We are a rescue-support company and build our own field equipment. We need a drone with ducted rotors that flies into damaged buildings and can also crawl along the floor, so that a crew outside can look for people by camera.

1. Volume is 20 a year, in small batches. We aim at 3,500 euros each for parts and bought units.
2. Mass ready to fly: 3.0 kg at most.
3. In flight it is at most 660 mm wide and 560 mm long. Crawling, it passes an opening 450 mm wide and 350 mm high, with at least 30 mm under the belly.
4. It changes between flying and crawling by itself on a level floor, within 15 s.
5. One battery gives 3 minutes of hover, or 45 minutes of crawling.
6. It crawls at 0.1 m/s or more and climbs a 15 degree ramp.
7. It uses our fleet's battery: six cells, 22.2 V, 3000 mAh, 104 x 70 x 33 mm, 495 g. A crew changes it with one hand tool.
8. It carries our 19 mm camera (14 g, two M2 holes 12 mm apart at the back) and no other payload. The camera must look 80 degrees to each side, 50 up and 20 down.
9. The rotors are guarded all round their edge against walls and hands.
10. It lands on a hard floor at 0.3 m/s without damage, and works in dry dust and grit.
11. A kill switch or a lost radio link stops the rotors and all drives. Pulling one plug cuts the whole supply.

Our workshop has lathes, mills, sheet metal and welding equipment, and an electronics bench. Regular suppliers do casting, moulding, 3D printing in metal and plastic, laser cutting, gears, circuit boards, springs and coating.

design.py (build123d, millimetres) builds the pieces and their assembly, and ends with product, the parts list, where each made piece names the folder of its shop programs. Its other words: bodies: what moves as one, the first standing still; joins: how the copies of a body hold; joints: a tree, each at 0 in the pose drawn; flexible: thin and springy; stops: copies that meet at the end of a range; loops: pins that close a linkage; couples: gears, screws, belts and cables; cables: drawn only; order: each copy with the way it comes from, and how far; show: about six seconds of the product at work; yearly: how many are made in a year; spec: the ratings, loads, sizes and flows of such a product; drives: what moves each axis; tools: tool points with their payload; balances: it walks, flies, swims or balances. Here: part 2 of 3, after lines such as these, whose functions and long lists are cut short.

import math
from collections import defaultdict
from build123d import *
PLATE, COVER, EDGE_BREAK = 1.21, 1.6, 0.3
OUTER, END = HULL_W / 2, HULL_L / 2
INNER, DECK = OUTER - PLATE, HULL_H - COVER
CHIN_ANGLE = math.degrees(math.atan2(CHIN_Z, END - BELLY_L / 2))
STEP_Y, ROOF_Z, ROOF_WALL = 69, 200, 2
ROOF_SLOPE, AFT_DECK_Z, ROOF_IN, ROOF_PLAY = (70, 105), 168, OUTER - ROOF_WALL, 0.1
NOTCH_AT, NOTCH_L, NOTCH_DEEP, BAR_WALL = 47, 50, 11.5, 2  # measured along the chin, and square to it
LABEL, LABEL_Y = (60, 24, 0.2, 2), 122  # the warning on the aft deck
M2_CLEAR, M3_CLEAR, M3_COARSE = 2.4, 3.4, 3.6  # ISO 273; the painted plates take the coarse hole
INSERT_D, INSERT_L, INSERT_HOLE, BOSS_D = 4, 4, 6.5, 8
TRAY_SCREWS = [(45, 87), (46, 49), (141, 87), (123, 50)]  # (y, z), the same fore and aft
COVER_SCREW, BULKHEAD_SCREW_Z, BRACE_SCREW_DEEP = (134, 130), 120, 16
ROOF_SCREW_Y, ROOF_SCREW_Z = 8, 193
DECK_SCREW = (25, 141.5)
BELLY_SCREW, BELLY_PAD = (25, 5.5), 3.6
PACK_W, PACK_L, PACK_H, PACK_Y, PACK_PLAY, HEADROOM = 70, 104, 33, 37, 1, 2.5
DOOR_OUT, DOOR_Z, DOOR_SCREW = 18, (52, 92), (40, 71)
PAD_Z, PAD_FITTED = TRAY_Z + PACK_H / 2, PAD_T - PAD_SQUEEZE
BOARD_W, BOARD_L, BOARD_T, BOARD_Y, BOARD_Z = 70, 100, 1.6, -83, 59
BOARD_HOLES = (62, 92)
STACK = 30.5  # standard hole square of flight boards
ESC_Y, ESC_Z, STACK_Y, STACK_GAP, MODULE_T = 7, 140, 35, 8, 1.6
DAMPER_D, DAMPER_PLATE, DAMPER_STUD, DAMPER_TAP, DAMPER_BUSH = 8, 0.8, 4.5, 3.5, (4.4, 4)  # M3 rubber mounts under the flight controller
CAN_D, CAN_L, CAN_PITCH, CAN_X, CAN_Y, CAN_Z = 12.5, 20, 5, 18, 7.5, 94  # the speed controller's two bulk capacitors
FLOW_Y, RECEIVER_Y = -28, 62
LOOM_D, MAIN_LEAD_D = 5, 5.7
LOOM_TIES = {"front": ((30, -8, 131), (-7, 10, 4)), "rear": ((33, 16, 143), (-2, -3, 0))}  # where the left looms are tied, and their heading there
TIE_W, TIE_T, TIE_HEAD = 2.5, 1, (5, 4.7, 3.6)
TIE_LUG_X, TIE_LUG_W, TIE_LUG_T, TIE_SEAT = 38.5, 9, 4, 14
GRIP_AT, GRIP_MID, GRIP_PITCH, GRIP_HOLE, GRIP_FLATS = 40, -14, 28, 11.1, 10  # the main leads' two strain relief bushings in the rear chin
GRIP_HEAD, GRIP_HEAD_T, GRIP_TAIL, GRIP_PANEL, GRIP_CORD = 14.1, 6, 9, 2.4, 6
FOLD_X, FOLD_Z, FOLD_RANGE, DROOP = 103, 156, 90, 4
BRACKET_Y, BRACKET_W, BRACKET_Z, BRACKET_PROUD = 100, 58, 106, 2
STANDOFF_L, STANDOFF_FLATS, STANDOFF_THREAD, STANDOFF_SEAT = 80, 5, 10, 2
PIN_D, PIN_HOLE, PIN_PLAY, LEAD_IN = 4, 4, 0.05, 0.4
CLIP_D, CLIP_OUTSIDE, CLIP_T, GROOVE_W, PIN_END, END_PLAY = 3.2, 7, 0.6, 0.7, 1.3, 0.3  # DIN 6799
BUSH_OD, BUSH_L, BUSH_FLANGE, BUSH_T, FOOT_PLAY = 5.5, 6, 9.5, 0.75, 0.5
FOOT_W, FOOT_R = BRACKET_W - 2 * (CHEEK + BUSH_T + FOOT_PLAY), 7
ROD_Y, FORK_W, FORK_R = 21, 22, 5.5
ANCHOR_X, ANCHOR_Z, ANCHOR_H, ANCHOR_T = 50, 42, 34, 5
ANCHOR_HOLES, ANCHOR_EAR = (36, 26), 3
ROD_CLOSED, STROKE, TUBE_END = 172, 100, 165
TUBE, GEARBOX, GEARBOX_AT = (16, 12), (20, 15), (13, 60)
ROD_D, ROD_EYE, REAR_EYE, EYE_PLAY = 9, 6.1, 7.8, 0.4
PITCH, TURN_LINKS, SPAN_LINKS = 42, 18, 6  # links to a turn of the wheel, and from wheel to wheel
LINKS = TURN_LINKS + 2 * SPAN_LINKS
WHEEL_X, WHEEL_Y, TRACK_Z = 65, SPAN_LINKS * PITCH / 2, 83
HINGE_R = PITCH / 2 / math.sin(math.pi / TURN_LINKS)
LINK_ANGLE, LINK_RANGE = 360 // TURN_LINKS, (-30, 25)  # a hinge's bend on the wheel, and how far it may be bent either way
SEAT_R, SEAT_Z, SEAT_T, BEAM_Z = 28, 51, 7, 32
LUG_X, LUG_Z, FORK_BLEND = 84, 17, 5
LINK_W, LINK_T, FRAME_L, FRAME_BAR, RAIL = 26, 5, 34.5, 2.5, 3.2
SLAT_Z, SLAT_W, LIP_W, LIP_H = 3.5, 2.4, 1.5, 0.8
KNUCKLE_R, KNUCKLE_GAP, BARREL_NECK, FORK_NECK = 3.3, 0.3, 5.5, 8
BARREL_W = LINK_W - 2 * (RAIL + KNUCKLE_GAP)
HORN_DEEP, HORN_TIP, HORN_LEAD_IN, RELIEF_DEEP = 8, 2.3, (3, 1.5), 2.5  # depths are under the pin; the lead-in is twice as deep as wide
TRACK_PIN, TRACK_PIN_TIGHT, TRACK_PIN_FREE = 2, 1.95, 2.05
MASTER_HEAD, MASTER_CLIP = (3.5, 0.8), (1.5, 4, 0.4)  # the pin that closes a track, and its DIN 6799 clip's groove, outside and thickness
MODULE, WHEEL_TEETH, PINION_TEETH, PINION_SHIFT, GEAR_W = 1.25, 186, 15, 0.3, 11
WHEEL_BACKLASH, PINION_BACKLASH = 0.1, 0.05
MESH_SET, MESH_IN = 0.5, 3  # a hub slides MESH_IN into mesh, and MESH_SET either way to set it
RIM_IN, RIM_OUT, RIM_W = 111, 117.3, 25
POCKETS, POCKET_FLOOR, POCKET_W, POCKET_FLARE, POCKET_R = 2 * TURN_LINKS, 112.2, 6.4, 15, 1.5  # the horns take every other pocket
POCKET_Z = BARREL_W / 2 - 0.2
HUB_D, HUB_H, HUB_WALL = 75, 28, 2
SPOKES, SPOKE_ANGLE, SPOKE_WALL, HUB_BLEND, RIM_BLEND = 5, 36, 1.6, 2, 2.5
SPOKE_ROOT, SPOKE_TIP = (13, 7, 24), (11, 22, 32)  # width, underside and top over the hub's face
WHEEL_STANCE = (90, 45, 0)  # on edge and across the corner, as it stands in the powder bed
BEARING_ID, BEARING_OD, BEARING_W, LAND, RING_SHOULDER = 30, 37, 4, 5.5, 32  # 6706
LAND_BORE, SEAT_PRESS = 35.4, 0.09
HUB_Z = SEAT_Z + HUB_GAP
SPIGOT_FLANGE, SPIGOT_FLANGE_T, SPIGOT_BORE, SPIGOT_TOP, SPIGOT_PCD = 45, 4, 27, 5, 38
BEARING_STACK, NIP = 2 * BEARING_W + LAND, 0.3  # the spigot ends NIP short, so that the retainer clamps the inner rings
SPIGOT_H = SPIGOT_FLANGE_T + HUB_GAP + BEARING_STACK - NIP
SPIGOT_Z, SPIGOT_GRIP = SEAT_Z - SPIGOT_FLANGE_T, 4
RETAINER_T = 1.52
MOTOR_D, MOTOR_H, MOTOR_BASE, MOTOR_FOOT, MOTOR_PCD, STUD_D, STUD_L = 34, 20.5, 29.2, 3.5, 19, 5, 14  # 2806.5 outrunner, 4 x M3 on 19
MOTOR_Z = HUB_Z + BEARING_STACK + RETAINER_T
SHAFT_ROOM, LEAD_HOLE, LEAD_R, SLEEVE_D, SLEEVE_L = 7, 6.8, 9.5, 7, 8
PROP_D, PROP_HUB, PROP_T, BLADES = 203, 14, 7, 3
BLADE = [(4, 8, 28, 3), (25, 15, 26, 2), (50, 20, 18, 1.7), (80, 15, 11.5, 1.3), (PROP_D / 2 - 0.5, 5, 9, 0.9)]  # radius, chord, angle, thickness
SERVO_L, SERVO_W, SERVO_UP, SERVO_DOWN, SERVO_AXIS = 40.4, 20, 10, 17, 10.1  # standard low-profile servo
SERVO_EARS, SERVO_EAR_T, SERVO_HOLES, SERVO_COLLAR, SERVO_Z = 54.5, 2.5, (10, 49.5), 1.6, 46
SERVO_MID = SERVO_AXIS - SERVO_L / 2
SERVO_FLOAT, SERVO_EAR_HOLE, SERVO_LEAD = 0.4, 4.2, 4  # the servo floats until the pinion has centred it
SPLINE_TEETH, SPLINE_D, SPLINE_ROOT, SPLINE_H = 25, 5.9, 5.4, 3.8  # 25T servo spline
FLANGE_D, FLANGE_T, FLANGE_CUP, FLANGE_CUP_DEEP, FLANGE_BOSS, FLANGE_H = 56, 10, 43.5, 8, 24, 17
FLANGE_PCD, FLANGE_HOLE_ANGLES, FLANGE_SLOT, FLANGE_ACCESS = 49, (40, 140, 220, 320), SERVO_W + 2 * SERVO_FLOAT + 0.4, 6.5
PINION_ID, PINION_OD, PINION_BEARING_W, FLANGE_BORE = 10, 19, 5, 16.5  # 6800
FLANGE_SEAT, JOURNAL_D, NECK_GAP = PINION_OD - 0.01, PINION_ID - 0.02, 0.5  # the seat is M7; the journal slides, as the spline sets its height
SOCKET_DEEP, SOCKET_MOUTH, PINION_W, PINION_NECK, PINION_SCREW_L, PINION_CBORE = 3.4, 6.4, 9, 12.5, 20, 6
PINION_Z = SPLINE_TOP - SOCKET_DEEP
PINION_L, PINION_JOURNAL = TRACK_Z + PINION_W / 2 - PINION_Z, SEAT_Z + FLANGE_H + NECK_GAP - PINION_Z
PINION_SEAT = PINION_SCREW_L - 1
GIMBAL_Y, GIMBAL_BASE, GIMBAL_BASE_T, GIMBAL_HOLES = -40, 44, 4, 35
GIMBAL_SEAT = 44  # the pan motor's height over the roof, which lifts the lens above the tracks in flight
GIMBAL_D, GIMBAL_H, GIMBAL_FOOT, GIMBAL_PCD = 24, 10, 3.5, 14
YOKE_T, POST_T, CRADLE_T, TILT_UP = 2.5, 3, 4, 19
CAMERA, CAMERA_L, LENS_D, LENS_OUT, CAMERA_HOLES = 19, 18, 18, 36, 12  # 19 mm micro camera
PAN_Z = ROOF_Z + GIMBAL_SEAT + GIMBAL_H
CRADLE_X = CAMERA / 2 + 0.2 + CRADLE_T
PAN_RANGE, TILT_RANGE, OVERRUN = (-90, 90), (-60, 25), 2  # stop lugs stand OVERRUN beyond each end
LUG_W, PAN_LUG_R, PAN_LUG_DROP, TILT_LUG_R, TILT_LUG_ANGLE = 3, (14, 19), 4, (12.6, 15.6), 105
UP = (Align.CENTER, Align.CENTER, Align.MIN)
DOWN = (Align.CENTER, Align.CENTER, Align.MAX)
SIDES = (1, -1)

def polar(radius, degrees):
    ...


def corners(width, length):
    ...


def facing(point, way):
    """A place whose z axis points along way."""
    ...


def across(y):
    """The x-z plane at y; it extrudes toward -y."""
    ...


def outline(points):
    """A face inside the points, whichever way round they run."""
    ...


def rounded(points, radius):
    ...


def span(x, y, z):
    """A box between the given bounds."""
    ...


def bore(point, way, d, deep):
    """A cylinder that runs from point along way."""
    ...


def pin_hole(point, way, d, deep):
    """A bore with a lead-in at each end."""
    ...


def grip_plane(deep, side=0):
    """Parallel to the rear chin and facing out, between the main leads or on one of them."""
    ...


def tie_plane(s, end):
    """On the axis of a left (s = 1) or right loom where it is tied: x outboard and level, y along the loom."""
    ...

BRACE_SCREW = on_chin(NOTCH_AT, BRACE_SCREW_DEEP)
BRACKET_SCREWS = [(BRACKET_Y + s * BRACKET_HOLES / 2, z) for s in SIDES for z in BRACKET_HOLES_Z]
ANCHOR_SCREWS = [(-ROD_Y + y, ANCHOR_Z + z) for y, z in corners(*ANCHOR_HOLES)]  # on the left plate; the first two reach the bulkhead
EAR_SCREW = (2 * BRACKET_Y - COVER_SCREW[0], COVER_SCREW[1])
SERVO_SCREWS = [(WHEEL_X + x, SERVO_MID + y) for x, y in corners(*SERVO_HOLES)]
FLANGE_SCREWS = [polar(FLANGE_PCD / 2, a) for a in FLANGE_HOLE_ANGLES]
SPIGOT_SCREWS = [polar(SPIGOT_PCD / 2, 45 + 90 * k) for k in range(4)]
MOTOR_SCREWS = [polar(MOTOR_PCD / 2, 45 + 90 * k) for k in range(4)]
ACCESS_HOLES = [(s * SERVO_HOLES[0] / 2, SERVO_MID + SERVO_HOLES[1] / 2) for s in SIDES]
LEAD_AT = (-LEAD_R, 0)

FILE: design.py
def make_bearing_spacer():
    with BuildPart() as spacer:
        with BuildSketch():
            Circle(RING_SHOULDER / 2)
            Circle(BEARING_ID / 2 + 0.05, mode=Mode.SUBTRACT)
        extrude(amount=LAND)
    return spacer.part


def make_retainer():
    """Drawn down by the motor's screws, it clamps the inner rings on the spigot. Its slot slips over the loom"""
    with BuildPart() as retainer:
        with BuildSketch():
            Circle(RING_SHOULDER / 2)
            with Locations((-RING_SHOULDER / 2, 0)):
                SlotCenterToCenter(RING_SHOULDER - 2 * LEAD_R, LEAD_HOLE, mode=Mode.SUBTRACT)
        extrude(amount=RETAINER_T)
        Hole(SHAFT_ROOM / 2)
        with Locations(*MOTOR_SCREWS):
            Hole(M3_CLEAR / 2)
    return retainer.part


def gear_outline(teeth, shift, backlash, steps):
    """Involute teeth of 20 degrees, the first on +x."""
    pitch, pressure = MODULE * teeth / 2, math.radians(20)
    base, root, tip = pitch * math.cos(pressure), pitch + (shift - 1.25) * MODULE, pitch + (shift + 1) * MODULE
    thick = MODULE * (math.pi / 2 + 2 * shift * math.tan(pressure)) - backlash
    involute = lambda r: math.tan(a := math.acos(min(base / r, 1))) - a
    half = lambda r: math.degrees(thick / (2 * pitch) + involute(pitch) - involute(r))
    start = max(base, root)
    radii = [root] * (start > root) + [start + (tip - start) * k / steps for k in range(steps + 1)]
    flank = [(r, -half(r)) for r in radii] + [(r, half(r)) for r in radii[::-1]]
    return outline([polar(r, a + 360 * k / teeth) for k in range(teeth) for r, a in flank])


def make_wheel():
    """Rotor duct, ring gear and sprocket in one: the links' barrels run on the bands beside the gear, and their horns lie in the
    pockets of both edges. It is drawn on the hub's face, then stood on edge."""
    mid = TRACK_Z - HUB_Z
    root, tip = HUB_D / 2 - HUB_WALL, RIM_IN + 0.6
    (wide, low, high), (narrow, under, over), wall = SPOKE_ROOT, SPOKE_TIP, SPOKE_WALL
    with BuildPart() as spoke:
        with BuildSketch(Plane.XZ):
            add(outline([(root, low), (tip, under), (tip, over), (root, high)]))
        extrude(amount=wide, both=True)
        add(extrude(outline([(root, -wide / 2), (tip, -narrow / 2), (tip, narrow / 2), (root, wide / 2)]), RIM_W + HUB_H, mode=Mode.PRIVATE), mode=Mode.INTERSECT)
        fillet(spoke.edges().filter_by(lambda e: e.length > HUB_D / 2).sort_by(Axis.Z)[:2], 2.5)
        fillet(spoke.edges().filter_by(lambda e: e.length > HUB_D / 2).sort_by(Axis.Z)[-2:], 0.8)
    with BuildPart() as channel:  # each spoke is open on top
        with BuildSketch(Plane.XZ):
            add(outline([(root + 7, low + wall + 1.5), (tip - 4, under + wall - 0.8), (tip - 4, over + 1), (root + 7, over + 1)]))
        extrude(amount=narrow / 2 - wall + 0.2, both=True)
    boss, top = BEARING_OD / 2 + 3, BEARING_STACK
    with BuildPart() as rib:  # backs a spoke's root over its whole height
        with BuildSketch(Plane.XZ):
            add(outline([(boss - 1, HUB_WALL), (root + 1, HUB_WALL), (root + 1, high + 2), (boss + 1, top - 1), (boss - 1, top - 1)]))
        extrude(amount=HUB_WALL / 2, both=True)
    with BuildPart() as rim:
        with BuildSketch(Plane.XZ), Locations((RIM_IN, mid)):
            Rectangle(RIM_OUT - RIM_IN, RIM_W, align=(Align.MIN, Align.CENTER))
            with Locations((2, 0)):
                Rectangle(RIM_OUT - RIM_IN, GEAR_W, align=(Align.MIN, Align.CENTER), mode=Mode.SUBTRACT)  # the gear fills it
        revolve(axis=Axis.Z)
        flank = Vector(POCKET_FLOOR, POCKET_W / 2) + Vector(*polar(HORN_DEEP, POCKET_FLARE))
        pocket = rounded([(POCKET_FLOOR, -POCKET_W / 2), (flank.X, -flank.Y), (flank.X, flank.Y), (POCKET_FLOOR, POCKET_W / 2)], POCKET_R)
        for s in SIDES:
            with BuildSketch(Plane.XY.offset(mid + s * POCKET_Z)), PolarLocations(0, POCKETS):
                add(pocket)
            extrude(amount=s * RIM_W, mode=Mode.SUBTRACT)
    with BuildPart() as wheel:
        Cylinder(HUB_D / 2, HUB_H, align=UP)
        fillet(wheel.edges().group_by(Axis.Z)[0], 2)
        fillet(wheel.edges().group_by(Axis.Z)[-1], 1.2)
        add(rim.part)
        with PolarLocations(0, SPOKES, SPOKE_ANGLE):
            add(spoke.part)
        for radius, blend in ((HUB_D / 2, HUB_BLEND), (RIM_IN, RIM_BLEND)):
            skin = [f for f in wheel.faces().filter_by(GeomType.CYLINDER) if f.inner_wires() and abs(f.radius - radius) < 0.01]
            fillet([e for f in skin for wire in f.inner_wires() for e in wire.edges()], blend)
        with PolarLocations(0, SPOKES, SPOKE_ANGLE):
            add(channel.part, mode=Mode.SUBTRACT)
        with BuildSketch(Plane.XY.offset(HUB_WALL)):
            Circle(HUB_D / 2 - HUB_WALL)
        extrude(amount=HUB_H, mode=Mode.SUBTRACT)
        with BuildSketch(Plane.XY.offset(HUB_WALL)):
            Circle(boss)
        extrude(amount=top - HUB_WALL)
        with PolarLocations(0, SPOKES, SPOKE_ANGLE):
            add(rib.part)
        with BuildSketch(Plane.XZ):  # two bearing seats with a land between them
            seat = (BEARING_OD - SEAT_PRESS) / 2
            add(outline([(0, 0), (seat + 0.5, 0), (seat, 0.5), (seat, BEARING_W), (LAND_BORE / 2, BEARING_W), (LAND_BORE / 2, BEARING_W + LAND),
                         (seat, BEARING_W + LAND), (seat, top - 0.5), (seat + 0.5, top), (0, top)]))
        revolve(axis=Axis.Z, mode=Mode.SUBTRACT)
        gear = Face(gear_outline(WHEEL_TEETH, 0, WHEEL_BACKLASH, 1).outer_wire(), [Wire.make_circle(RIM_IN + 1.5)])
        extrude(Pos(0, 0, mid - GEAR_W / 2) * gear, GEAR_W, (0, 0, 1), clean=False)
    with BuildPart() as upright:
        add(wheel.part, rotation=WHEEL_STANCE, clean=False)
    return upright.part


def make_track_link():
    """Fork at -x, barrel at +x, tread toward +y. The fork's two horns take the wheel's drive and guide the track."""
    fork, barrel, gap = -PITCH / 2, PITCH / 2, BARREL_W / 2 + KNUCKLE_GAP
    window, (lead_deep, lead_wide) = (FRAME_L - 2 * FRAME_BAR, LINK_W - 2 * RAIL), HORN_LEAD_IN
    taper = math.degrees(math.asin((KNUCKLE_R - HORN_TIP) / (HORN_DEEP - HORN_TIP)))
    root, tip = Vector(*polar(KNUCKLE_R, -taper)), Vector(0, HORN_TIP - HORN_DEEP) + Vector(*polar(HORN_TIP, -taper))
    with BuildPart() as link:
        with BuildSketch(Plane.XZ):
            Rectangle(FRAME_L, LINK_W)
        extrude(amount=LIP_H - LINK_T)
        chamfer(link.faces().sort_by(Axis.Y)[-1].edges(), 0.5)
        with BuildSketch(across(LINK_T)):  # the lip round the window
            Rectangle(window[0] + 2 * LIP_W, window[1] + 2 * LIP_W)
        extrude(amount=LIP_H)
        Box(window[0], 4 * LINK_T, window[1], mode=Mode.SUBTRACT)
        for s in SIDES:
            add(span((-FRAME_L / 2 + 1.5, FRAME_L / 2 - 1.5), (2.2, LINK_T - 0.4), (s * SLAT_Z - SLAT_W / 2, s * SLAT_Z + SLAT_W / 2)))
        with BuildSketch(Plane((barrel, 0, 0))):
            Circle(KNUCKLE_R)
            Rectangle(BARREL_NECK, KNUCKLE_R, align=(Align.MAX, Align.MIN))
        extrude(amount=BARREL_W / 2, both=True)
        for s in SIDES:
            with BuildSketch(Plane((fork, 0, s * gap))):
                Circle(KNUCKLE_R)
                add(outline([(0, -KNUCKLE_R), (FORK_NECK, 0), (FORK_NECK, KNUCKLE_R), (0, KNUCKLE_R)]))
                add(outline([(root.X, root.Y), (-root.X, root.Y), (-tip.X, tip.Y), (tip.X, tip.Y)]))
                with Locations((0, HORN_TIP - HORN_DEEP)):
                    Circle(HORN_TIP)
            extrude(amount=s * RAIL)
        with BuildSketch(Plane.YZ.offset(fork)):  # the horns' lead-in onto the rim
            half = [(lead_deep - HORN_DEEP, gap), (-HORN_DEEP, gap + lead_wide)]
            add(outline(half + [(y, -z) for y, z in half[::-1]]))
        extrude(amount=KNUCKLE_R, both=True, mode=Mode.SUBTRACT)
        with Locations(*[Location((barrel, 0), s * LINK_ANGLE / 2) for s in SIDES]), Locations((0, -RELIEF_DEEP)):
            Box(2 * KNUCKLE_R, KNUCKLE_R, GEAR_W + 1.2, align=(Align.CENTER, Align.MAX, Align.CENTER), mode=Mode.SUBTRACT)  # clears the gear's teeth
        add([pin_hole((x, 0, -wide / 2), (0, 0, 1), d, wide) for x, d, wide in ((fork, TRACK_PIN_TIGHT, LINK_W), (barrel, TRACK_PIN_FREE, BARREL_W))], mode=Mode.SUBTRACT)
    return link.part


def make_drive_flange():
    """Bridges the servo and carries the pinion's bearing. Its cup sits on the carrier's register; two servo screws pass through its top."""
    seat = FLANGE_H - PINION_BEARING_W
    with BuildPart() as flange:
        with BuildSketch(Plane.XZ):
            add(outline([(FLANGE_CUP / 2, LEAD_IN), (FLANGE_CUP / 2 + LEAD_IN, 0), (FLANGE_D / 2, 0), (FLANGE_D / 2, FLANGE_T - 0.5), (FLANGE_D / 2 - 0.5, FLANGE_T), (FLANGE_BOSS / 2, FLANGE_T),
                         (FLANGE_BOSS / 2, FLANGE_H - 0.5), (FLANGE_BOSS / 2 - 0.5, FLANGE_H), (FLANGE_SEAT / 2 + 0.4, FLANGE_H), (FLANGE_SEAT / 2, FLANGE_H - 0.4),
                         (FLANGE_SEAT / 2, seat), (FLANGE_BORE / 2, seat), (FLANGE_BORE / 2, FLANGE_CUP_DEEP), (FLANGE_CUP / 2, FLANGE_CUP_DEEP)]))
        revolve(axis=Axis.Z)
        Box(FLANGE_SLOT, FLANGE_D + 2, FLANGE_CUP_DEEP - 0.5, align=UP, mode=Mode.SUBTRACT)
        with Locations(*FLANGE_SCREWS):
            Hole(M3_CLEAR / 2)
        with Locations(*ACCESS_HOLES):
            Hole(FLANGE_ACCESS / 2)
    return flange.part


def spline_points(play):
    return [polar((SPLINE_ROOT if k % 2 else SPLINE_D) / 2 + play, 180 * k / SPLINE_TEETH) for k in range(2 * SPLINE_TEETH)]


def make_pinion():
    """Sits on the servo's spline and drives both wheels"""
    with BuildPart() as pinion:
        Cylinder(JOURNAL_D / 2, PINION_JOURNAL, align=UP)
        chamfer(pinion.edges().group_by(Axis.Z)[0], 0.5)
        with Locations((0, 0, PINION_JOURNAL)):
            Cylinder(PINION_NECK / 2, PINION_L - PINION_JOURNAL, align=UP)
        with BuildSketch(Plane.XY.offset(PINION_L)):
            add(gear_outline(PINION_TEETH, PINION_SHIFT, PINION_BACKLASH, 5))
        extrude(amount=-PINION_W)
        with Locations((0, 0, PINION_L)):
            CounterBoreHole(M3_CLEAR / 2, PINION_CBORE / 2, PINION_L - PINION_SEAT)
        Cylinder(SPLINE_ROOT / 2, SOCKET_DEEP, align=UP, mode=Mode.SUBTRACT)
        with BuildSketch():
            add(outline(spline_points(0.02)))
        extrude(amount=SOCKET_DEEP - 0.5, mode=Mode.SUBTRACT)
        Cone(SOCKET_MOUTH / 2, 1, SOCKET_MOUTH / 2 - 1, align=UP, mode=Mode.SUBTRACT)
    return pinion.part


def make_power_board():
    with BuildPart() as board:
        with BuildSketch():
            RectangleRounded(BOARD_W, BOARD_L, 2)
        extrude(amount=BOARD_T)
        with GridLocations(*BOARD_HOLES, 2, 2):
            Hole(3.2 / 2)
    return board.part


# ================================================================ Camera gimbal
GIMBAL_SCREWS = [polar(GIMBAL_PCD / 2, 120 * k) for k in range(3)]


def stop_lug(angle, side, radii, heights):
    """A lug about the z axis that stands at angle (side 0), or the one that it meets there when it turns toward side."""
    return Rot(0, 0, angle) * span(radii, ((side - 0.5) * LUG_W, (side + 0.5) * LUG_W), heights)


def make_gimbal_base():
    """A hollow post, open below, where the pan motor's screws go in."""
    post = PAN_LUG_R[1] + 1
    with BuildPart() as base:
        with BuildSketch():
            RectangleRounded(GIMBAL_BASE, GIMBAL_BASE, 4.5)
        extrude(amount=GIMBAL_BASE_T)
        Cylinder(post, GIMBAL_SEAT, align=UP)
        Cylinder(post - COVER, GIMBAL_SEAT - GIMBAL_BASE_T, align=UP, mode=Mode.SUBTRACT)
        for s, end in zip((-1, 1), PAN_RANGE):
            add(stop_lug(180 + end + s * OVERRUN, s, PAN_LUG_R, (GIMBAL_SEAT - 1, PAN_Z - ROOF_Z - 1)))
        with GridLocations(GIMBAL_HOLES, GIMBAL_HOLES, 2, 2):
            Hole(M3_CLEAR / 2)
        with Locations(*[facing((x, y, GIMBAL_SEAT - GIMBAL_BASE_T), (0, 0, -1)) for x, y in GIMBAL_SCREWS]):
            CounterBoreHole(M2_CLEAR / 2, 2.2, GIMBAL_BASE_T - 1.8)
    return base.part


def make_gimbal_yoke():
    post = -CRADLE_X - GIMBAL_H
    with BuildPart() as yoke:
        with BuildSketch():
            Circle(GIMBAL_D / 2)
            Rectangle(-post, 16, align=(Align.MAX, Align.CENTER))
        extrude(amount=YOKE_T)
        with BuildSketch(Plane.YZ.offset(post)):
            Rectangle(16, TILT_UP, align=(Align.CENTER, Align.MIN))
            with Locations((0, TILT_UP)):
                Circle(GIMBAL_D / 2)
        extrude(amount=-POST_T)
        with BuildSketch(Plane.XZ):
            add(outline([(post, YOKE_T), (post + 3, YOKE_T), (post, YOKE_T + 3)]))
        extrude(amount=8, both=True)
        add(stop_lug(180, 0, PAN_LUG_R, (-PAN_LUG_DROP, 0)))
        for s, end in zip((-1, 1), TILT_RANGE):
            add(Plane((post, 0, TILT_UP), (0, 1, 0), (1, 0, 0)) * stop_lug(TILT_LUG_ANGLE + end + s * OVERRUN, s, (0, TILT_LUG_R[1]), (-POST_T, 0)))
        add([bore((x, y, 0), (0, 0, 1), M2_CLEAR, YOKE_T) for x, y in GIMBAL_SCREWS], mode=Mode.SUBTRACT)
        add([bore((post, y, TILT_UP + z), (-1, 0, 0), M2_CLEAR, POST_T) for y, z in GIMBAL_SCREWS], mode=Mode.SUBTRACT)
    return yoke.part


def make_camera_cradle():
    back = CAMERA_L / 2
    with BuildPart() as cradle:
        with BuildSketch(Plane.YZ.offset(-CRADLE_X)):
            Circle(GIMBAL_D / 2)
            Rectangle(back + YOKE_T, CAMERA - 3, align=(Align.MIN, Align.CENTER))
        extrude(amount=CRADLE_T)
        for radii, heights in (((0, TILT_LUG_R[1]), (0, CRADLE_T)), (TILT_LUG_R, (-GIMBAL_H - YOKE_T, 0))):  # reaches over the motor to the yoke's stops
            add(Plane.YZ.offset(-CRADLE_X) * stop_lug(TILT_LUG_ANGLE, 0, radii, heights))
        add(span((-CRADLE_X, CAMERA / 2), (back, back + YOKE_T), (-CAMERA / 2 + 1.5, CAMERA / 2 - 1.5)))
        with Locations(*[facing((CRADLE_T - CRADLE_X, -y, z), (1, 0, 0)) for y, z in GIMBAL_SCREWS]):
            CounterBoreHole(M2_CLEAR / 2, 2.2, CRADLE_T - 1.8, CRADLE_T)
        add([bore((s * CAMERA_HOLES / 2, back, 0), (0, 1, 0), M2_CLEAR, YOKE_T) for s in SIDES], mode=Mode.SUBTRACT)
    return cradle.part


# ================================================================ Bought units
def make_actuator_gearbox():
    """The actuator lies along x from its rear pin, which is along y."""
    with BuildPart() as gearbox:
        add(span(GEARBOX_AT, (-GEARBOX[1] / 2, GEARBOX[1] / 2), (-GEARBOX[0] / 2, GEARBOX[0] / 2)))
        fillet(gearbox.edges().filter_by(Axis.X), 1.5)
        with BuildSketch(Plane.XZ):
            Circle(5)
            Rectangle(GEARBOX_AT[0], 10, align=(Align.MIN, Align.CENTER))
            Circle(PIN_HOLE / 2, mode=Mode.SUBTRACT)
        extrude(amount=REAR_EYE / 2, both=True)
    return gearbox.part


def make_actuator_tube():
    with BuildPart() as tube:
        with BuildSketch(Plane.YZ.offset(GEARBOX_AT[1])):
            RectangleRounded(TUBE[1], TUBE[0], 1)
            Circle(ROD_D / 2 + 0.05, mode=Mode.SUBTRACT)
        extrude(amount=TUBE_END - GEARBOX_AT[1] - 2)
    return tube.part


def make_actuator_cap():
    with BuildPart() as cap:
        with BuildSketch(Plane.YZ.offset(TUBE_END)):
            RectangleRounded(TUBE[1], TUBE[0], 1)
            Circle(ROD_D / 2 + 0.05, mode=Mode.SUBTRACT)
        extrude(amount=-2)
    return cap.part


def make_actuator_rod():
    """The origin is the middle of its eye."""
    with BuildPart() as rod:
        add(bore((-4.8, 0, 0), (-1, 0, 0), ROD_D, ROD_CLOSED - GEARBOX_AT[1] - 5))
        with BuildSketch(Plane.XZ):
            Circle(ROD_D / 2)
            Rectangle(4.8, 6.6, align=(Align.MAX, Align.CENTER))
            Circle(PIN_HOLE / 2, mode=Mode.SUBTRACT)
        extrude(amount=ROD_EYE / 2, both=True)
    return rod.part


def make_servo_case():
    """The underside of the ears is z = 0, the output's axis is z."""
    with BuildPart() as case:
        with BuildSketch(Plane.XY.offset(-SERVO_DOWN)), Locations((0, SERVO_MID)):
            RectangleRounded(SERVO_W, SERVO_L, 1)
        extrude(amount=SERVO_DOWN + SERVO_UP)
        with BuildSketch(), Locations((0, SERVO_MID)):
            RectangleRounded(SERVO_W, SERVO_EARS, 1.6)
            with GridLocations(*SERVO_HOLES, 2, 2):
                Circle(SERVO_EAR_HOLE / 2, mode=Mode.SUBTRACT)
        extrude(amount=SERVO_EAR_T)
        with Locations((0, 0, SERVO_UP)):
            Cylinder(6.5, SERVO_COLLAR, align=UP)
        with Locations((0, 0, SERVO_UP + SERVO_COLLAR)):
            Hole(SPLINE_D / 2 + 0.05, 6)
    return case.part


def make_servo_output():
    collar = SERVO_UP + SERVO_COLLAR
    with BuildPart() as output:
        with Locations((0, 0, collar)):
            Cylinder(SPLINE_D / 2, 5.9, align=DOWN)
            Cylinder(SPLINE_ROOT / 2 - 0.05, SPLINE_H, align=UP)
        with BuildSketch(Plane.XY.offset(collar)):
            add(outline(spline_points(0)))
        extrude(amount=SPLINE_H - 0.6)
        with Locations((0, 0, collar + SPLINE_H)):
            Hole(3 / 2, 6)  # M3
    return output.part


def make_motor_base():
    with BuildPart() as base:
        with BuildSketch():
            Circle(MOTOR_BASE / 2)
            with PolarLocations(LEAD_R + 4.3, 4):
                SlotOverall(16, SLEEVE_D + 0.4, mode=Mode.SUBTRACT)  # the leads come down between the arms
        extrude(amount=MOTOR_FOOT)
        Cylinder(5.6, MOTOR_H - 3, align=UP)
        with Locations(*MOTOR_SCREWS):
            Hole(3 / 2)  # M3
        Hole(2.9)
    return base.part


def make_motor_windings():
    with BuildPart() as stator:
        with Locations((0, 0, (MOTOR_FOOT + MOTOR_H - 2.6) / 2)):
            Cylinder(14, 6.5)
            Cylinder(13, MOTOR_H - 3.4 - MOTOR_FOOT)
            Cylinder(5.6, MOTOR_H, mode=Mode.SUBTRACT)
            with PolarLocations(11.8, 12):
                Box(8.4, 1.1, MOTOR_H, mode=Mode.SUBTRACT)
    return stator.part


def make_motor_bell():
    with BuildPart() as bell:
        with BuildSketch(Plane.XY.offset(MOTOR_FOOT + 0.5)):
            Circle(MOTOR_D / 2)
            Circle(14.25, mode=Mode.SUBTRACT)
        extrude(amount=MOTOR_H - MOTOR_FOOT - 1.5)
        with BuildSketch(Plane.XY.offset(MOTOR_H - 2.5)):
            Circle(MOTOR_D / 2)
            with PolarLocations(10.5, 6, 30):
                RectangleRounded(6.9, 6.2, 1.1, mode=Mode.SUBTRACT)
        extrude(amount=1.5)
        with Locations((0, 0, MOTOR_H)):
            Cylinder(6.5, 2.5, align=DOWN)
            Cylinder(2.8, MOTOR_H - 0.5, align=DOWN)
            Cylinder(STUD_D / 2, STUD_L, align=UP)
        chamfer(bell.edges().group_by(Axis.Z)[-1], 0.5)
    return bell.part


def make_propeller_ccw():
    """Lifts when it turns anticlockwise, seen from above."""
    def section(r, chord, angle, thick):
        nose, tail = (chord / 2, 0), (-chord / 2, 0)
        sides = [Edge.make_three_point_arc(nose, (0, 0.7 * thick), tail), Edge.make_three_point_arc(tail, (0, -0.3 * thick), nose)]
        return Plane((r, 0, PROP_T / 2), (0, *polar(1, angle)), (1, 0, 0)) * Wire(sides)

    with BuildPart() as prop:
        Cylinder(PROP_HUB / 2, PROP_T, align=UP)
        with PolarLocations(0, BLADES):
            add(Solid.make_loft([section(*row) for row in BLADE]))
        Hole(STUD_D / 2 + 0.025)
    return prop.part


def make_propeller_cw():
    with BuildPart() as prop:
        add(make_propeller_ccw().mirror(Plane.XZ))
    return prop.part


def ring(inside, outside, width, edge=0):
    with BuildPart() as part:
        with BuildSketch():
            Circle(outside / 2)
            Circle(inside / 2, mode=Mode.SUBTRACT)
        extrude(amount=width)
        if edge:
            chamfer(part.edges().filter_by(GeomType.CIRCLE), edge)
    return part.part


def sealed_outer_ring(inside, land, outside, width):
    """An outer ring with its seals, which stand back from both faces."""
    with BuildPart() as part:
        add(ring(land, outside, width, 0.25))
        add(Pos(0, 0, 0.3) * ring(inside, land + 1, width - 0.6))
    return part.part


def make_pinion_outer_ring():
    with BuildPart() as part:
        add(sealed_outer_ring(13, 16.3, PINION_OD, PINION_BEARING_W))
        add(Pos(0, 0, PINION_BEARING_W / 2 - 0.7) * ring(12.2, 14, 1.4))
    return part.part


def make_pinion_inner_ring():
    with BuildPart() as part:
        add(ring(PINION_ID, 12.9, PINION_BEARING_W))
        add(Pos(0, 0, PINION_BEARING_W / 2 - 0.75) * ring(12.1, 14, 1.5), mode=Mode.SUBTRACT)  # the race
    return part.part


def make_gimbal_stator():
    with BuildPart() as stator:
        Cylinder(GIMBAL_D / 2, GIMBAL_FOOT, align=UP)
        Cylinder(4, GIMBAL_H - 1, align=UP)
        with Locations(*GIMBAL_SCREWS):
            Hole(2 / 2)  # M2
    return stator.part


def make_gimbal_rotor():
    with BuildPart() as rotor:
        with Locations((0, 0, GIMBAL_H)):
            Cylinder(GIMBAL_D / 2, GIMBAL_H - GIMBAL_FOOT - 0.2, align=DOWN)
        chamfer(rotor.edges().group_by(Axis.Z)[-1], 0.5)
        Cylinder(4.05, GIMBAL_H - 0.95, align=UP, mode=Mode.SUBTRACT)
        with Locations(*[(x, y, GIMBAL_H) for x, y in GIMBAL_SCREWS]):
            Hole(2 / 2, 4.5)  # M2
    return rotor.part


def make_camera():
    with BuildPart() as camera:
        Box(CAMERA, CAMERA_L, CAMERA)
        fillet(camera.edges().filter_by(Axis.Y), 3)
        add([bore((0, 0, 0), (0, -1, 0), 14, LENS_OUT - 8), bore((0, 10 - LENS_OUT, 0), (0, -1, 0), LENS_D, 10)])
        add([bore((0, -13 - 3 * k, 0), (0, -1, 0), 16, 1.6) for k in range(3)])  # focus ring
        add(bore((0, -LENS_OUT, 0), (0, 1, 0), LENS_D - 4, 1.5), mode=Mode.SUBTRACT)
        add([bore((s * CAMERA_HOLES / 2, CAMERA_L / 2, 0), (0, -1, 0), 2, 4.5) for s in SIDES], mode=Mode.SUBTRACT)  # M2
    return camera.part


def stack_board(side, parts):
    """A bought flight board with the standard holes; parts are (x, y, width, length, height)."""
    with BuildPart() as board:
        with BuildSketch():
            RectangleRounded(side, side, 3)
            with GridLocations(STACK, STACK, 2, 2):
                Circle(3.2 / 2, mode=Mode.SUBTRACT)
        extrude(amount=MODULE_T)
        for x, y, *size in parts:
            with Locations((x, y, MODULE_T)):
                Box(*size, align=UP)
    return board.part


def make_speed_controller():
    return stack_board(44, [(0, 0, 23, 36, 3), (-17, 0, 8, 20, 2), (17, 0, 8, 20, 2)])


def make_capacitor():
    """It stands on its vent; the leads leave the upper face."""
    with BuildPart() as can:
        Cylinder(CAN_D / 2, CAN_L, align=UP)
        fillet(can.edges().filter_by(GeomType.CIRCLE), 0.5)
    return can.part


def make_flight_controller():
    return stack_board(38, [(0, 0, 11, 11, 1.5), (-15.5, 0, 6, 20, 4), (15.5, 0, 6, 20, 4), (0, 15.5, 14, 6, 3), (0, -15.5, 9, 7, 3.2)])


def make_video_transmitter():
    return stack_board(38, [(0, 0, 22, 24, 4), (-15.5, 0, 6, 12, 3), (0, 16, 5, 6, 4)])


def block(width, length, height, radius=1):
    with BuildPart() as part:
        with BuildSketch():
            RectangleRounded(width, length, radius)
        extrude(amount=height)
    return part.part


def make_flow_sensor():
    with BuildPart() as sensor:
        add(block(20, 18, 6, 2))
        Cylinder(4, 1, align=DOWN)
    return sensor.part


def make_battery():
    with BuildPart() as pack:
        Box(PACK_W, PACK_L, PACK_H, align=(Align.CENTER, Align.MIN, Align.MIN))
        fillet(pack.edges().filter_by(Axis.Y), 3)
    return pack.part


def plug_pair(length, width, height):
    """A mated pair of keyed plugs, along x."""
    with BuildPart() as plug:
        Box(length, width, height)
        chamfer(plug.edges().filter_by(Axis.X).group_by(Axis.Z)[-1], min(width, height) / 3)
        with BuildSketch(Plane.YZ):
            Rectangle(2 * width, 2 * height)
            Rectangle(width - 1, height - 1, mode=Mode.SUBTRACT)
        seam = extrude(amount=0.15, both=True, mode=Mode.PRIVATE)
        with GridLocations(length / 4, 0, 3, 1):
            add(seam, mode=Mode.SUBTRACT)  # where the halves and their wire covers part
    return plug.part


# ================================================================ Standard parts
def screw(d, length, head, key):
    """head is the head's outline as (radius, z), key the socket as (across flats, depth)."""
    with BuildPart() as part:
        with BuildSketch(Plane.XZ):
            add(outline([(0, -length), (0.38 * d, -length), (d / 2, 0.12 * d - length), *head, (0, head[-1][1])]))
        revolve(axis=Axis.Z)
        with BuildSketch(Plane.XY.offset(head[-1][1])):
            RegularPolygon(key[0] / 2, 6, major_radius=False)
        extrude(amount=-key[1], mode=Mode.SUBTRACT)
    return part.part


def button_screw(length):
    return screw(3, length, [(1.5, 0), (2.85, 0), (2.85, 0.25), (2.6, 0.66), (2, 1.25), (1.25, 1.65)], (2, 1.1))


def flanged_screw(length):
    return screw(3, length, [(1.5, 0), (3.45, 0), (3.45, 0.4), (2.6, 0.7), (2, 1.25), (1.25, 1.65)], (2, 1.1))

def cap_screw(d, length):
    r, key = {2: (1.9, 1.5), 3: (2.75, 2.5)}[d]
    return screw(d, length, [(d / 2, 0), (r, 0), (r, 0.9 * d), (r - 0.08 * d, d)], (key, 0.55 * d))


def countersunk_screw(length):
    return screw(3, length, [(1.5, -1.86), (3.36, 0)], (2, 1.1))


def lock_nut(d):
    flats, low, high = {3: (5.5, 2.4, 4), 5: (8, 4.7, 6.2)}[d]
    with BuildPart() as nut:
        with BuildSketch():
            RegularPolygon(flats / 2, 6, major_radius=False)
        extrude(amount=low)
        with Locations((0, 0, low)):
            Cone(0.47 * flats, 0.4 * flats, high - low, align=UP)
        Hole(d / 2)
    return nut.part


def make_insert():
    with BuildPart() as insert:
        Cylinder(INSERT_D / 2, INSERT_L, align=DOWN)
        Hole(3 / 2)
    return insert.part


def make_cord_grip():
    """The head stands on the panel, z = 0; the split tail snaps behind it. The ridges that grip the lead are left off"""
    with BuildPart() as grip:
        Cylinder(GRIP_HOLE / 2 - 0.1, GRIP_PANEL + 0.1, align=DOWN)
        with Locations((0, 0, -GRIP_TAIL)):
            Cone(GRIP_HOLE / 2 - 0.9, GRIP_HOLE / 2 + 0.5, GRIP_TAIL - GRIP_PANEL - 0.1, align=UP)
        Box(2 * GRIP_HOLE, GRIP_FLATS - 0.2, 2 * GRIP_TAIL, mode=Mode.INTERSECT)
        with BuildSketch():
            Circle(GRIP_HEAD / 2)
            Rectangle(GRIP_HEAD, GRIP_FLATS + 2.4, mode=Mode.INTERSECT)
        extrude(amount=GRIP_HEAD_T)
        fillet(grip.faces().sort_by(Axis.Z)[-1].edges(), 0.8)
        Hole(GRIP_CORD / 2)
        Box(2 * GRIP_HOLE, 0.3, GRIP_TAIL, align=DOWN, mode=Mode.SUBTRACT)
    return grip.part


def make_cable_tie():
    """Closed round a loom, which runs along y through the origin, and the lug under it."""
    r = LOOM_D / 2
    with BuildPart() as tie:
        with BuildSketch(Plane.XZ):
            for more, mode in ((TIE_T, Mode.ADD), (0, Mode.SUBTRACT)):
                Circle(r + more, mode=mode)
                Rectangle(r + more, r + more, align=(Align.MAX, Align.MIN), mode=mode)
                Rectangle(2 * (r + more), r + TIE_LUG_T + more, align=(Align.CENTER, Align.MAX), mode=mode)
        extrude(amount=TIE_W / 2, both=True)
        with Locations((-r - TIE_T / 2, 0, r)):
            Box(*TIE_HEAD, align=UP)
    return tie.part


def make_damper_foot():
    with BuildPart() as foot:
        Cylinder(3 / 2, DAMPER_STUD, align=DOWN)  # M3
        chamfer(foot.edges().group_by(Axis.Z)[0], 0.35)
        Cylinder(DAMPER_D / 2, DAMPER_PLATE, align=UP)
    return foot.part


def make_damper_rubber():
    with BuildPart() as rubber:
        with Locations((0, 0, STACK_GAP / 2)):
            Cylinder(DAMPER_D / 2, STACK_GAP - 2 * DAMPER_PLATE)
        add(bore((0, 0, STACK_GAP), (0, 0, -1), *DAMPER_BUSH), mode=Mode.SUBTRACT)
    return rubber.part


def make_damper_top():
    with BuildPart() as top:
        add(bore((0, 0, STACK_GAP), (0, 0, -1), *DAMPER_BUSH))
        with Locations((0, 0, STACK_GAP)):
            Cylinder(DAMPER_D / 2, DAMPER_PLATE, align=DOWN)
            Hole(3 / 2, DAMPER_TAP)  # M3
    return top.part


def make_track_pin():
    """The knurl at its upper end, 2.2 across and 2.5 long, is left off"""
    with BuildPart() as pin:
        Cylinder(TRACK_PIN / 2, LINK_W, align=UP)
        chamfer(pin.edges().filter_by(GeomType.CIRCLE), 0.2)
    return pin.part


def make_master_pin():
    """The head bears on z = 0, and the shank points to -z."""
    groove, _, thick = MASTER_CLIP
    with BuildPart() as pin:
        Cylinder(TRACK_PIN / 2, LINK_W + 2, align=DOWN)
        chamfer(pin.edges().group_by(Axis.Z)[0], 0.3)
        Cylinder(MASTER_HEAD[0] / 2, MASTER_HEAD[1], align=UP)
        with Locations((0, 0, -LINK_W - END_PLAY - thick / 2)):
            Cylinder(TRACK_PIN, thick + 0.1, mode=Mode.SUBTRACT)
            Cylinder(groove / 2, thick + 0.1)
    return pin.part


def e_clip(groove, outside, thick):
    """Open toward +x."""
    jaw, mouth = 0.42 * groove, 0.6 * groove
    with BuildPart() as clip:
        with BuildSketch():
            Circle(outside / 2)
            Circle(groove / 2, mode=Mode.SUBTRACT)
            Polygon((0, -jaw), (jaw, -jaw), (0.6 * outside, -mouth), (0.6 * outside, mouth), (jaw, jaw), (0, jaw), align=None, mode=Mode.SUBTRACT)
        extrude(amount=thick)
    return clip.part


def make_bush():
    with BuildPart() as bush:
        Cylinder(BUSH_OD / 2, BUSH_L - BUSH_T, align=DOWN)
        chamfer(bush.edges().group_by(Axis.Z)[0], 0.3)
        Cylinder(BUSH_FLANGE / 2, BUSH_T, align=UP)
        Hole(PIN_D / 2)
    return bush.part


def make_standoff():
    with BuildPart() as standoff:
        with BuildSketch():
            RegularPolygon(STANDOFF_FLATS / 2, 6, major_radius=False)
        extrude(amount=STANDOFF_L)
        with Locations((0, 0, 0), (0, 0, STANDOFF_L - STANDOFF_THREAD)):
            Cylinder(3 / 2, STANDOFF_THREAD, align=UP, mode=Mode.SUBTRACT)
    return standoff.part


# ================================================================ Where each copy stands, and the order in which it goes in
PLACES, BODIES, JOINS = defaultdict(list), defaultdict(list), []
X, Y, Z = Vector(1, 0, 0), Vector(0, 1, 0), Vector(0, 0, 1)
NAMES = {1: "left", -1: "right"}


def tidy(vector):
    return [round(v, 5) + 0 for v in Vector(vector)]


class Bench:
    """Sets copies into one body, in one frame, and lists the steps that put them there."""

    def __init__(self, body="hull", frame=Location(), steps=None):
        self.body, self.frame, self.steps = body, frame, [] if steps is None else steps

    def point(self, *p):
        return tidy((self.frame * Location(Vector(*p))).position)

    def way(self, *v):
        return tidy((self.frame * Location(Vector(*v))).position - self.frame.position)

    def copy(self, piece, place=Location(), body=None):
        PLACES[piece].append(self.frame * place)
        name = f"{piece}-{len(PLACES[piece])}"
        BODIES[body or self.body].append(name)
        return name

    def step(self, copies, way, travel):
        self.steps.append({"put": copies, "from": self.way(way), "travel": travel})
        return copies

    def first(self, piece, place=Location(), body=None):
        self.steps.append({"put": [self.copy(piece, place, body)]})
        return self.steps[-1]["put"][0]

    def put(self, piece, place, way, travel, body=None):
        return self.step([self.copy(piece, place, body)], way, travel)[0]

    def row(self, piece, points, way, travel=30):
        """Fasteners whose heads point along way, the side that they come from."""
        return self.step([self.copy(piece, facing(p, way)) for p in points], way, travel)

    def inserts(self, host, points, way):
        JOINS.extend([insert, host, "press"] for insert in self.row("Insert", points, way, 6))

    def aside(self, body=None, frame=Location()):
        return Bench(body or self.body, self.frame * frame)

    def group(self, name, bench, way, travel):
        self.steps.append({"group": name, "steps": bench.steps})
        self.step(["@" + name], way, travel)

    def pin(self, piece, middle, grip, away):
        """A pin along y with its two clips."""
        self.put(piece, facing(middle, Y), Y * math.copysign(1, Vector(middle).Y), grip + 6)
        for s in SIDES:
            seat = Vector(middle) + Y * s * (grip / 2 + END_PLAY + (GROOVE_W - CLIP_T) / 2)
            self.put("Clip", Plane(seat, -away, Y * s).location, away, 8)


def unit_frame(s):
    return Rot(0, 0, 90 - 90 * s) * Location((FOLD_X, 0, FOLD_Z), (0, DROOP, 0))


def rod_reach(fold):
    """Pin to pin of the left actuator, with the unit folded down from level."""
    return (Location((FOLD_X, 0, FOLD_Z), (0, fold, 0)) * Location((LUG_X, 0, LUG_Z))).position - Vector(-ANCHOR_X, 0, ANCHOR_Z)


def actuator_frame(s):
    reach = rod_reach(DROOP)
    return Rot(0, 0, 90 - 90 * s) * Location((-ANCHOR_X, ROD_Y, ANCHOR_Z), (0, -math.degrees(math.atan2(reach.Z, reach.X)), 0))


def side_points(s, holes, x):
    return [(s * x, y, z) for y, z in holes]


def side_plate(s):
    """A plate with its anchor and its two hinge brackets."""
    plate = Bench(frame=Rot(0, 0, 90 - 90 * s))
    plate.first("Side plate", Plane.YZ.offset(INNER).location)
    plate.put("Actuator anchor", Plane((OUTER, -ROD_Y, ANCHOR_Z), Y, X).location, X, 20)
    plate.row("Bright screw M3x10", side_points(1, ANCHOR_SCREWS[2:], OUTER + ANCHOR_EAR), X)
    plate.row("Lock nut M3", side_points(1, ANCHOR_SCREWS[2:], INNER), -X, 10)
    BRACKETS[s] = [plate.put("Hinge bracket", Pos(0, t * BRACKET_Y, 0), Z, 70) for t in SIDES]
    ears = [(t * EAR_SCREW[0], EAR_SCREW[1]) for t in SIDES]
    plate.row("Bright screw M3x10", side_points(1, ears, OUTER), X)
    plate.row("Lock nut M3", side_points(1, ears, STANDOFF_L / 2), -X, 10)
    return plate


def screw_plate(s):
    hull.row("Bright screw M3x10", side_points(s, [(s * y, z) for y, z in ANCHOR_SCREWS[:2]], OUTER + ANCHOR_EAR), X * s)
    hull.row("Bright screw M3x6", [(s * OUTER, 0, BULKHEAD_SCREW_Z)], X * s)
    hull.row("Screw M3x6", side_points(s, [(t * y, z) for t in SIDES for y, z in TRAY_SCREWS], OUTER), X * s)
    hull.row("Screw M3x12", side_points(s, STANDOFFS, OUTER), X * s)


# The hull is stacked on its left plate: pegs, tenons and seats locate each piece, and the right plate goes on last.
BRACKETS, STANDOFFS = {}, [(t * y, z) for t in SIDES for y, z in BRACKET_SCREWS]
BELLY_POINTS = [(x, y, 0) for x, y in corners(2 * BELLY_SCREW[0], 2 * BELLY_SCREW[1])]
hull = Bench(steps=side_plate(1).steps)
middle = hull.aside()
bulkhead = middle.first("Bulkhead")
for s in SIDES:
    middle.inserts(bulkhead, side_points(s, [(s * y, z) for y, z in ANCHOR_SCREWS[:2]] + [(0, BULKHEAD_SCREW_Z)], INNER), X * s)
    middle.inserts(bulkhead, side_points(s, [(t * ROOF_SCREW_Y, ROOF_SCREW_Z) for t in SIDES], ROOF_IN - ROOF_PLAY), X * s)
middle.inserts(bulkhead, [(x, y, BELLY_PAD) for x, y, _ in BELLY_POINTS], -Z)
middle.inserts(bulkhead, [(x, ESC_Y, ESC_Z + z) for x, z in corners(STACK, STACK)], Y)
middle.put("Speed controller", Plane((0, ESC_Y, ESC_Z), X, Y).location, Y, 20)
middle.row("Screw M3x6", [(x, ESC_Y + MODULE_T, ESC_Z + z) for x, z in corners(STACK, STACK)], Y)
for s in SIDES:
    JOINS.append([middle.put("Capacitor", Pos(s * CAN_X, CAN_Y, CAN_Z), Y, 20), bulkhead, "glue"])
hull.group("bulkhead", middle, -X, 30)

for t, piece in ((1, "Battery tray"), (-1, "Board tray")):
    tray = hull.aside(frame=Rot(0, 0, 90 - 90 * t))
    tray_copy = tray.first(piece)
    for s in SIDES:
        tray.inserts(tray_copy, side_points(s, TRAY_SCREWS, INNER), X * s)
    if t > 0:
        tray.inserts(tray_copy, [(s * DOOR_SCREW[0], END - COVER, DOOR_SCREW[1]) for s in SIDES], Y)
        JOINS.append([tray.put("Battery pad", Plane((0, PACK_Y - PAD_FITTED, PAD_Z), X, Y).location, Y, 20), tray_copy, "glue"])
    else:
        posts = [(x, y - BOARD_Y) for x, y in corners(*BOARD_HOLES)]
        tray.inserts(tray_copy, [(x, y, BOARD_Z) for x, y in posts], Z)
        tray.put("Power board", Location((0, -BOARD_Y, BOARD_Z), 180), Z, 50)
        tray.row("Screw M3x6", [(x, y, BOARD_Z + BOARD_T) for x, y in posts], Z)
    hull.group(piece.lower(), tray, -X, 30)
hull.step([hull.copy("Standoff", Plane(p, Y, X).location) for p in side_points(-1, STANDOFFS, STANDOFF_L / 2)], -X, 90)
screw_plate(1)
hull.group("right plate", side_plate(-1), -X, 30)
screw_plate(-1)

for t, piece in ((1, "Tail skid"), (-1, "Chin brace")):
    bay = Bench(frame=Rot(0, 0, 90 - 90 * t), steps=hull.steps)
    bar = bay.aside()
    bar_copy = bar.first(piece)
    for s in SIDES:
        bar.inserts(bar_copy, side_points(s, [BRACE_SCREW], INNER), X * s)
    bay.group(piece.lower(), bar, Vector(0, *polar(1, CHIN_ANGLE - 90)), 40)
    for s in SIDES:
        bay.row("Screw M3x6", side_points(s, [BRACE_SCREW], OUTER), X * s)
    if t > 0:
        for web in (grip_plane(NOTCH_DEEP - BAR_WALL, s) for s in SIDES):
            JOINS.append([hull.put("Cord grip", web.location, web.z_dir, 20), bar_copy, "snap"])

for s in SIDES:
    ram = Bench(f"{NAMES[s]} actuator", actuator_frame(s), hull.steps)
    parts = [ram.copy(piece) for piece in ("Actuator gearbox", "Actuator tube", "Actuator cap")]
    ram.step(parts + [ram.copy("Actuator rod", Pos(rod_reach(DROOP).length, 0, 0), f"{NAMES[s]} rod")], X, 150)
    hull.pin("Eye pin", (-s * ANCHOR_X, s * ROD_Y, ANCHOR_Z), FORK_W, X * -s)

# Angle of the wheel at +y and at -y of each unit. A pair goes into mesh an odd multiple of 30 degrees apart, which puts its pockets in step.
WHEEL_TURN = {1: (55, 25), -1: (149, 359)}
TRACK_TURN = {1: -5, -1: -1}
BLADE_TURN = {1: (0, 100), -1: (65, 20)}


def track_pin(place):
    """Where a pin stands. Its place along the track is counted in degrees of the wheels, anticlockwise from +x of the wheel at +y."""
    half, angle = divmod(place + LINK_ANGLE / 2, LINKS * LINK_ANGLE / 2)
    run = max(0, angle // LINK_ANGLE - TURN_LINKS // 2)  # links from the last pin on the wheel
    pin = Vector(*polar(HINGE_R, angle - (run + 0.5) * LINK_ANGLE)) + Y * (WHEEL_Y - run * PITCH)
    return pin * (-1) ** half + Vector(WHEEL_X, 0, TRACK_Z)


def track_bend(place):
    """How far the hinge at that place is bent."""
    angle = (place + LINK_ANGLE / 2) % (LINKS * LINK_ANGLE / 2)
    return max(0, min(angle, LINK_ANGLE, 180 + LINK_ANGLE - angle))


# The two tracks lie opposite ways round. Each begins with the link that has last run onto the wheel at +y.
PIN_PLACES = {s: [TRACK_TURN[s] + 90 - s * (90 + (k - 1) * LINK_ANGLE) for k in range(LINKS)] for s in SIDES}
LINK_BODIES = {s: [f"{NAMES[s]} link {k + 1}" for k in range(LINKS)] for s in SIDES}

# The wheels drive each track by its horns, so it needs no tension: it has 3.5 mm of slack, and 15 would be needed to lift it out of the pockets.
# Each mesh is set on a 0.15 shim at its tightest place, by the four screws under the hub, before the track goes on. Every screw takes medium thread-locker.
UNITS = {}
for s in SIDES:
    name = NAMES[s]
    unit, copies = Bench(f"{name} arm", unit_frame(s)), UNITS.setdefault(s, {})
    carrier = copies["carrier"] = unit.first("Carrier")
    for way in SIDES:
        bushes = unit.row("Bush", [(0, t * BRACKET_Y + way * FOOT_W / 2, 0) for t in SIDES], Y * way, 8)
        JOINS.extend([bush, carrier, "press"] for bush in bushes)  # sold oversize for an H7 seat, drawn as fitted
    unit.inserts(carrier, [(x, y, SERVO_Z) for x, y in SERVO_SCREWS] + [(WHEEL_X + x, y, SEAT_Z) for x, y in FLANGE_SCREWS], Z)

    drive, pinion_turn = f"{name} pinion", 90 - WHEEL_TURN[s][0] * WHEEL_TEETH / PINION_TEETH
    copies["servo"] = unit.step([unit.copy("Servo case", Pos(WHEEL_X, 0, SERVO_Z)),
                                 unit.copy("Servo output", Location((WHEEL_X, 0, SERVO_Z), pinion_turn), drive)], Z, 40)
    flange, seat = unit.aside(), Pos(WHEEL_X, 0, SEAT_Z + FLANGE_H - PINION_BEARING_W)
    flange_copy = flange.first("Drive flange", Pos(WHEEL_X, 0, SEAT_Z))
    rings = flange.step([flange.copy("Pinion bearing outer ring", seat), flange.copy("Pinion bearing inner ring", seat, drive)], Z, 10)
    unit.group(f"{name} flange", flange, Z, 30)
    unit.row("Screw M3x16", [(WHEEL_X + x, y, SEAT_Z + FLANGE_T) for x, y in FLANGE_SCREWS], Z)
    copies["pinion"] = unit.put("Pinion", Location((WHEEL_X, 0, PINION_Z), pinion_turn), Z, 20, drive)
    unit.put("Cap screw M3x20", Pos(WHEEL_X, 0, PINION_Z + PINION_SEAT), Z, 35, drive)
    unit.row("Screw M3x6", [(x, y, SERVO_Z + SERVO_EAR_T) for x, y in SERVO_SCREWS], Z, 45)  # last, when the pinion has centred the servo
    JOINS.append([rings[0], flange_copy, "press"])

    for t, turn, blade in zip(SIDES, WHEEL_TURN[s], BLADE_TURN[s]):
        corner = f"{name} {'rear' if s * t > 0 else 'front'}"
        hub = unit.aside(frame=Pos(WHEEL_X, t * WHEEL_Y, 0))
        spigot = hub.first("Spigot", Pos(0, 0, SPIGOT_Z))
        wheel = hub.aside(f"{corner} wheel")
        wheel_copy = wheel.first("Wheel", Location((0, 0, HUB_Z), turn) * Rot(*WHEEL_STANCE).inverse())
        for z, way in ((HUB_Z, -Z), (HUB_Z + BEARING_W + LAND, Z)):
            rings = wheel.step([wheel.copy("Wheel bearing outer ring", Pos(0, 0, z)), wheel.copy("Wheel bearing inner ring", Pos(0, 0, z), unit.body)], way, 25)
            JOINS.append([rings[0], wheel_copy, "press"])  # pressed in with epoxy, which holds the ring when the motor has warmed the nylon
            if z == HUB_Z:
                wheel.put("Bearing spacer", Pos(0, 0, HUB_Z + BEARING_W), Z, 25, unit.body)
        hub.group(f"{corner} wheel", wheel, Z, 50)
        JOINS.append([hub.put("Lead sleeve", Pos(*LEAD_AT, MOTOR_Z + 1 - SLEEVE_L), Z, 25), spigot, "press"])
        hub.put("Retainer", Pos(0, 0, MOTOR_Z - RETAINER_T), Z, 20)
        motor = hub.step([hub.copy("Motor base", Pos(0, 0, MOTOR_Z)), hub.copy("Motor windings", Pos(0, 0, MOTOR_Z)),
                          hub.copy("Motor bell", Pos(0, 0, MOTOR_Z), f"{corner} rotor")], Z, 30)
        hub.row("Cap screw M3x10", [(x, y, SPIGOT_Z + SPIGOT_H - SPIGOT_TOP) for x, y in MOTOR_SCREWS], -Z)  # tightened crosswise to 0.6 N m
        unit.steps += [{"group": f"{corner} hub", "steps": hub.steps}, {"put": [f"@{corner} hub"], "path": [unit.way(Y * t * MESH_IN), unit.way(Z * 60)]}]
        hub = Bench(unit.body, hub.frame, unit.steps)
        hub.row("Flanged screw M3x8", [(x, y, SPIGOT_Z - SPIGOT_GRIP) for x, y in SPIGOT_SCREWS], -Z)
        hub.put("Propeller CCW" if t > 0 else "Propeller CW", Location((0, 0, MOTOR_Z + MOTOR_H), blade), Z, 20, f"{corner} rotor")
        hub.put("Lock nut M5", Pos(0, 0, MOTOR_Z + MOTOR_H + PROP_T), Z, 12, f"{corner} rotor")
        copies[t] = {"corner": corner, "wheel": wheel_copy, "motor": [motor[0], motor[2]]}

    # Each link is pinned to the one before it, so that none lies loose; the master pin closes the track.
    pins, links = [track_pin(place) for place in PIN_PLACES[s]], []
    for a, b, body in zip(pins, pins[1:] + pins[:1], LINK_BODIES[s]):
        place = Plane((a + b) / 2, b - a, Z * s)
        links.append(unit.put("Track link", place.location, place.y_dir, 20, body))
        if len(links) > 1:
            JOINS.append([unit.put("Track pin", Location(a - Z * LINK_W / 2), Z, LINK_W + 4, body), links[-1], "press"])
    JOINS.append([unit.put("Master pin", Location(pins[0] + Z * LINK_W / 2), Z, LINK_W + 4, LINK_BODIES[s][0]), links[0], "press"])
    unit.put("Master clip", Plane(pins[0] - Z * (LINK_W / 2 + END_PLAY), Y, -Z).location, -Y, 6, LINK_BODIES[s][0])
    copies["link"] = links[0]

    hull.group(f"{name} unit", unit, Vector(s, 0, 1).normalized(), 60)
    for t in SIDES:
        hull.pin("Hinge pin", (s * FOLD_X, t * BRACKET_Y, FOLD_Z), BRACKET_W, X * s)
    Bench(unit.body, unit.frame, hull.steps).pin("Eye pin", (LUG_X, ROD_Y, LUG_Z), FORK_W, X)

ties = [hull.copy("Cable tie", tie_plane(s, end).location) for s in SIDES for end in LOOM_TIES]
hull.steps.append({"put": ties, "in_place": "tied"})
JOINS.extend([tie, bulkhead, "tie"] for tie in ties)

for t, piece in ((-1, "Nose cover"), (1, "Tail cover")):
    cover = hull.aside()
    cover_copy = cover.first(piece)
    for s in SIDES:
        cover.inserts(cover_copy, [(s * STANDOFF_L / 2, t * COVER_SCREW[0], COVER_SCREW[1])], X * s)
    if t > 0:
        cover.inserts(cover_copy, [(s * DECK_SCREW[0], DECK_SCREW[1], DECK) for s in SIDES], Z)
    else:
        JOINS.append([cover.put("Flow sensor", Pos(0, FLOW_Y, COVER), Z, 10), cover_copy, "glue"])  # held by foam tape, which is left out
    hull.group(piece.lower(), cover, Y * t, 160)
    for s in SIDES:
        hull.row("Bright screw M3x10", [(s * OUTER, t * COVER_SCREW[0], COVER_SCREW[1])], X * s)
hull.row("Belly screw M3x8", BELLY_POINTS, -Z)

roof = hull.aside()
roof_copy = roof.first("Top cover")
STACK_POINTS = [Vector(x, y + STACK_Y, ROOF_Z) for x, y in corners(STACK, STACK)]
BASE_POINTS = [Vector(x, y + GIMBAL_Y, ROOF_Z) for x, y in corners(GIMBAL_HOLES, GIMBAL_HOLES)]
roof.inserts(roof_copy, STACK_POINTS + BASE_POINTS, Z)
for p in STACK_POINTS:
    roof.step([roof.copy(piece, Pos(p)) for piece in ("Damper foot", "Damper rubber", "Damper top")], Z, 10)
roof.put("Flight controller", Pos(0, STACK_Y, ROOF_Z + STACK_GAP), Z, 15)
roof.row("Stack spacer", [p + Z * (STACK_GAP + MODULE_T) for p in STACK_POINTS], Z, 10)
roof.put("Video transmitter", Pos(0, STACK_Y, ROOF_Z + 2 * STACK_GAP + MODULE_T), Z, 15)
roof.row("Screw M3x14", [p + Z * 2 * (STACK_GAP + MODULE_T) for p in STACK_POINTS], Z)
JOINS.append([roof.put("Receiver", Pos(0, RECEIVER_Y, ROOF_Z), Z, 30), roof_copy, "glue"])  # held by foam tape, which is left out
JOINS.append([roof.put("Warning label", Pos(0, LABEL_Y, AFT_DECK_Z), Z, 10), roof_copy, "glue"])

gimbal = roof.aside(frame=Pos(0, GIMBAL_Y, ROOF_Z))
gimbal.first("Gimbal base")
PAN_MOTOR = gimbal.step([gimbal.copy("Gimbal stator", Pos(0, 0, GIMBAL_SEAT)), gimbal.copy("Gimbal rotor", Pos(0, 0, GIMBAL_SEAT), "yoke")], Z, 15)
gimbal.row("Cap screw M2x5", [(x, y, GIMBAL_SEAT - 1.8) for x, y in GIMBAL_SCREWS], -Z, 10)
yoke = Bench("yoke", Pos(0, GIMBAL_Y, PAN_Z), gimbal.steps)
yoke.put("Gimbal yoke", Location(), Z, 10)
yoke.row("Cap screw M2x6", [(x, y, YOKE_T) for x, y in GIMBAL_SCREWS], Z, 10)
head, tilt_seat = yoke.aside("camera", Pos(0, 0, TILT_UP)), Plane.YZ.offset(-CRADLE_X - GIMBAL_H).location
head.first("Camera cradle")
TILT_MOTOR = head.step([head.copy("Gimbal stator", tilt_seat, "yoke"), head.copy("Gimbal rotor", tilt_seat * Rot(0, 0, 180))], -X, 10)
head.row("Cap screw M2x5", [(1.8 - CRADLE_X, -y, z) for y, z in GIMBAL_SCREWS], X, 10)
head.put("Camera", Location(), -Y, 30)
head.row("Cap screw M2x6", [(s * CAMERA_HOLES / 2, CAMERA_L / 2 + YOKE_T, 0) for s in SIDES], Y, 10)
yoke.group("camera head", head, Z, 30)
yoke.row("Cap screw M2x6", [(-CRADLE_X - GIMBAL_H - POST_T, y, TILT_UP + z) for y, z in GIMBAL_SCREWS], -X, 10)
roof.group("gimbal", gimbal, Z, 20)
roof.row("Bright screw M3x8", [p + Z * GIMBAL_BASE_T for p in BASE_POINTS], Z, 12)

hull.group("top cover", roof, Z, 60)
for s in SIDES:
    hull.row("Bright screw M3x6", [(s * OUTER, t * ROOF_SCREW_Y, ROOF_SCREW_Z) for t in SIDES], X * s)
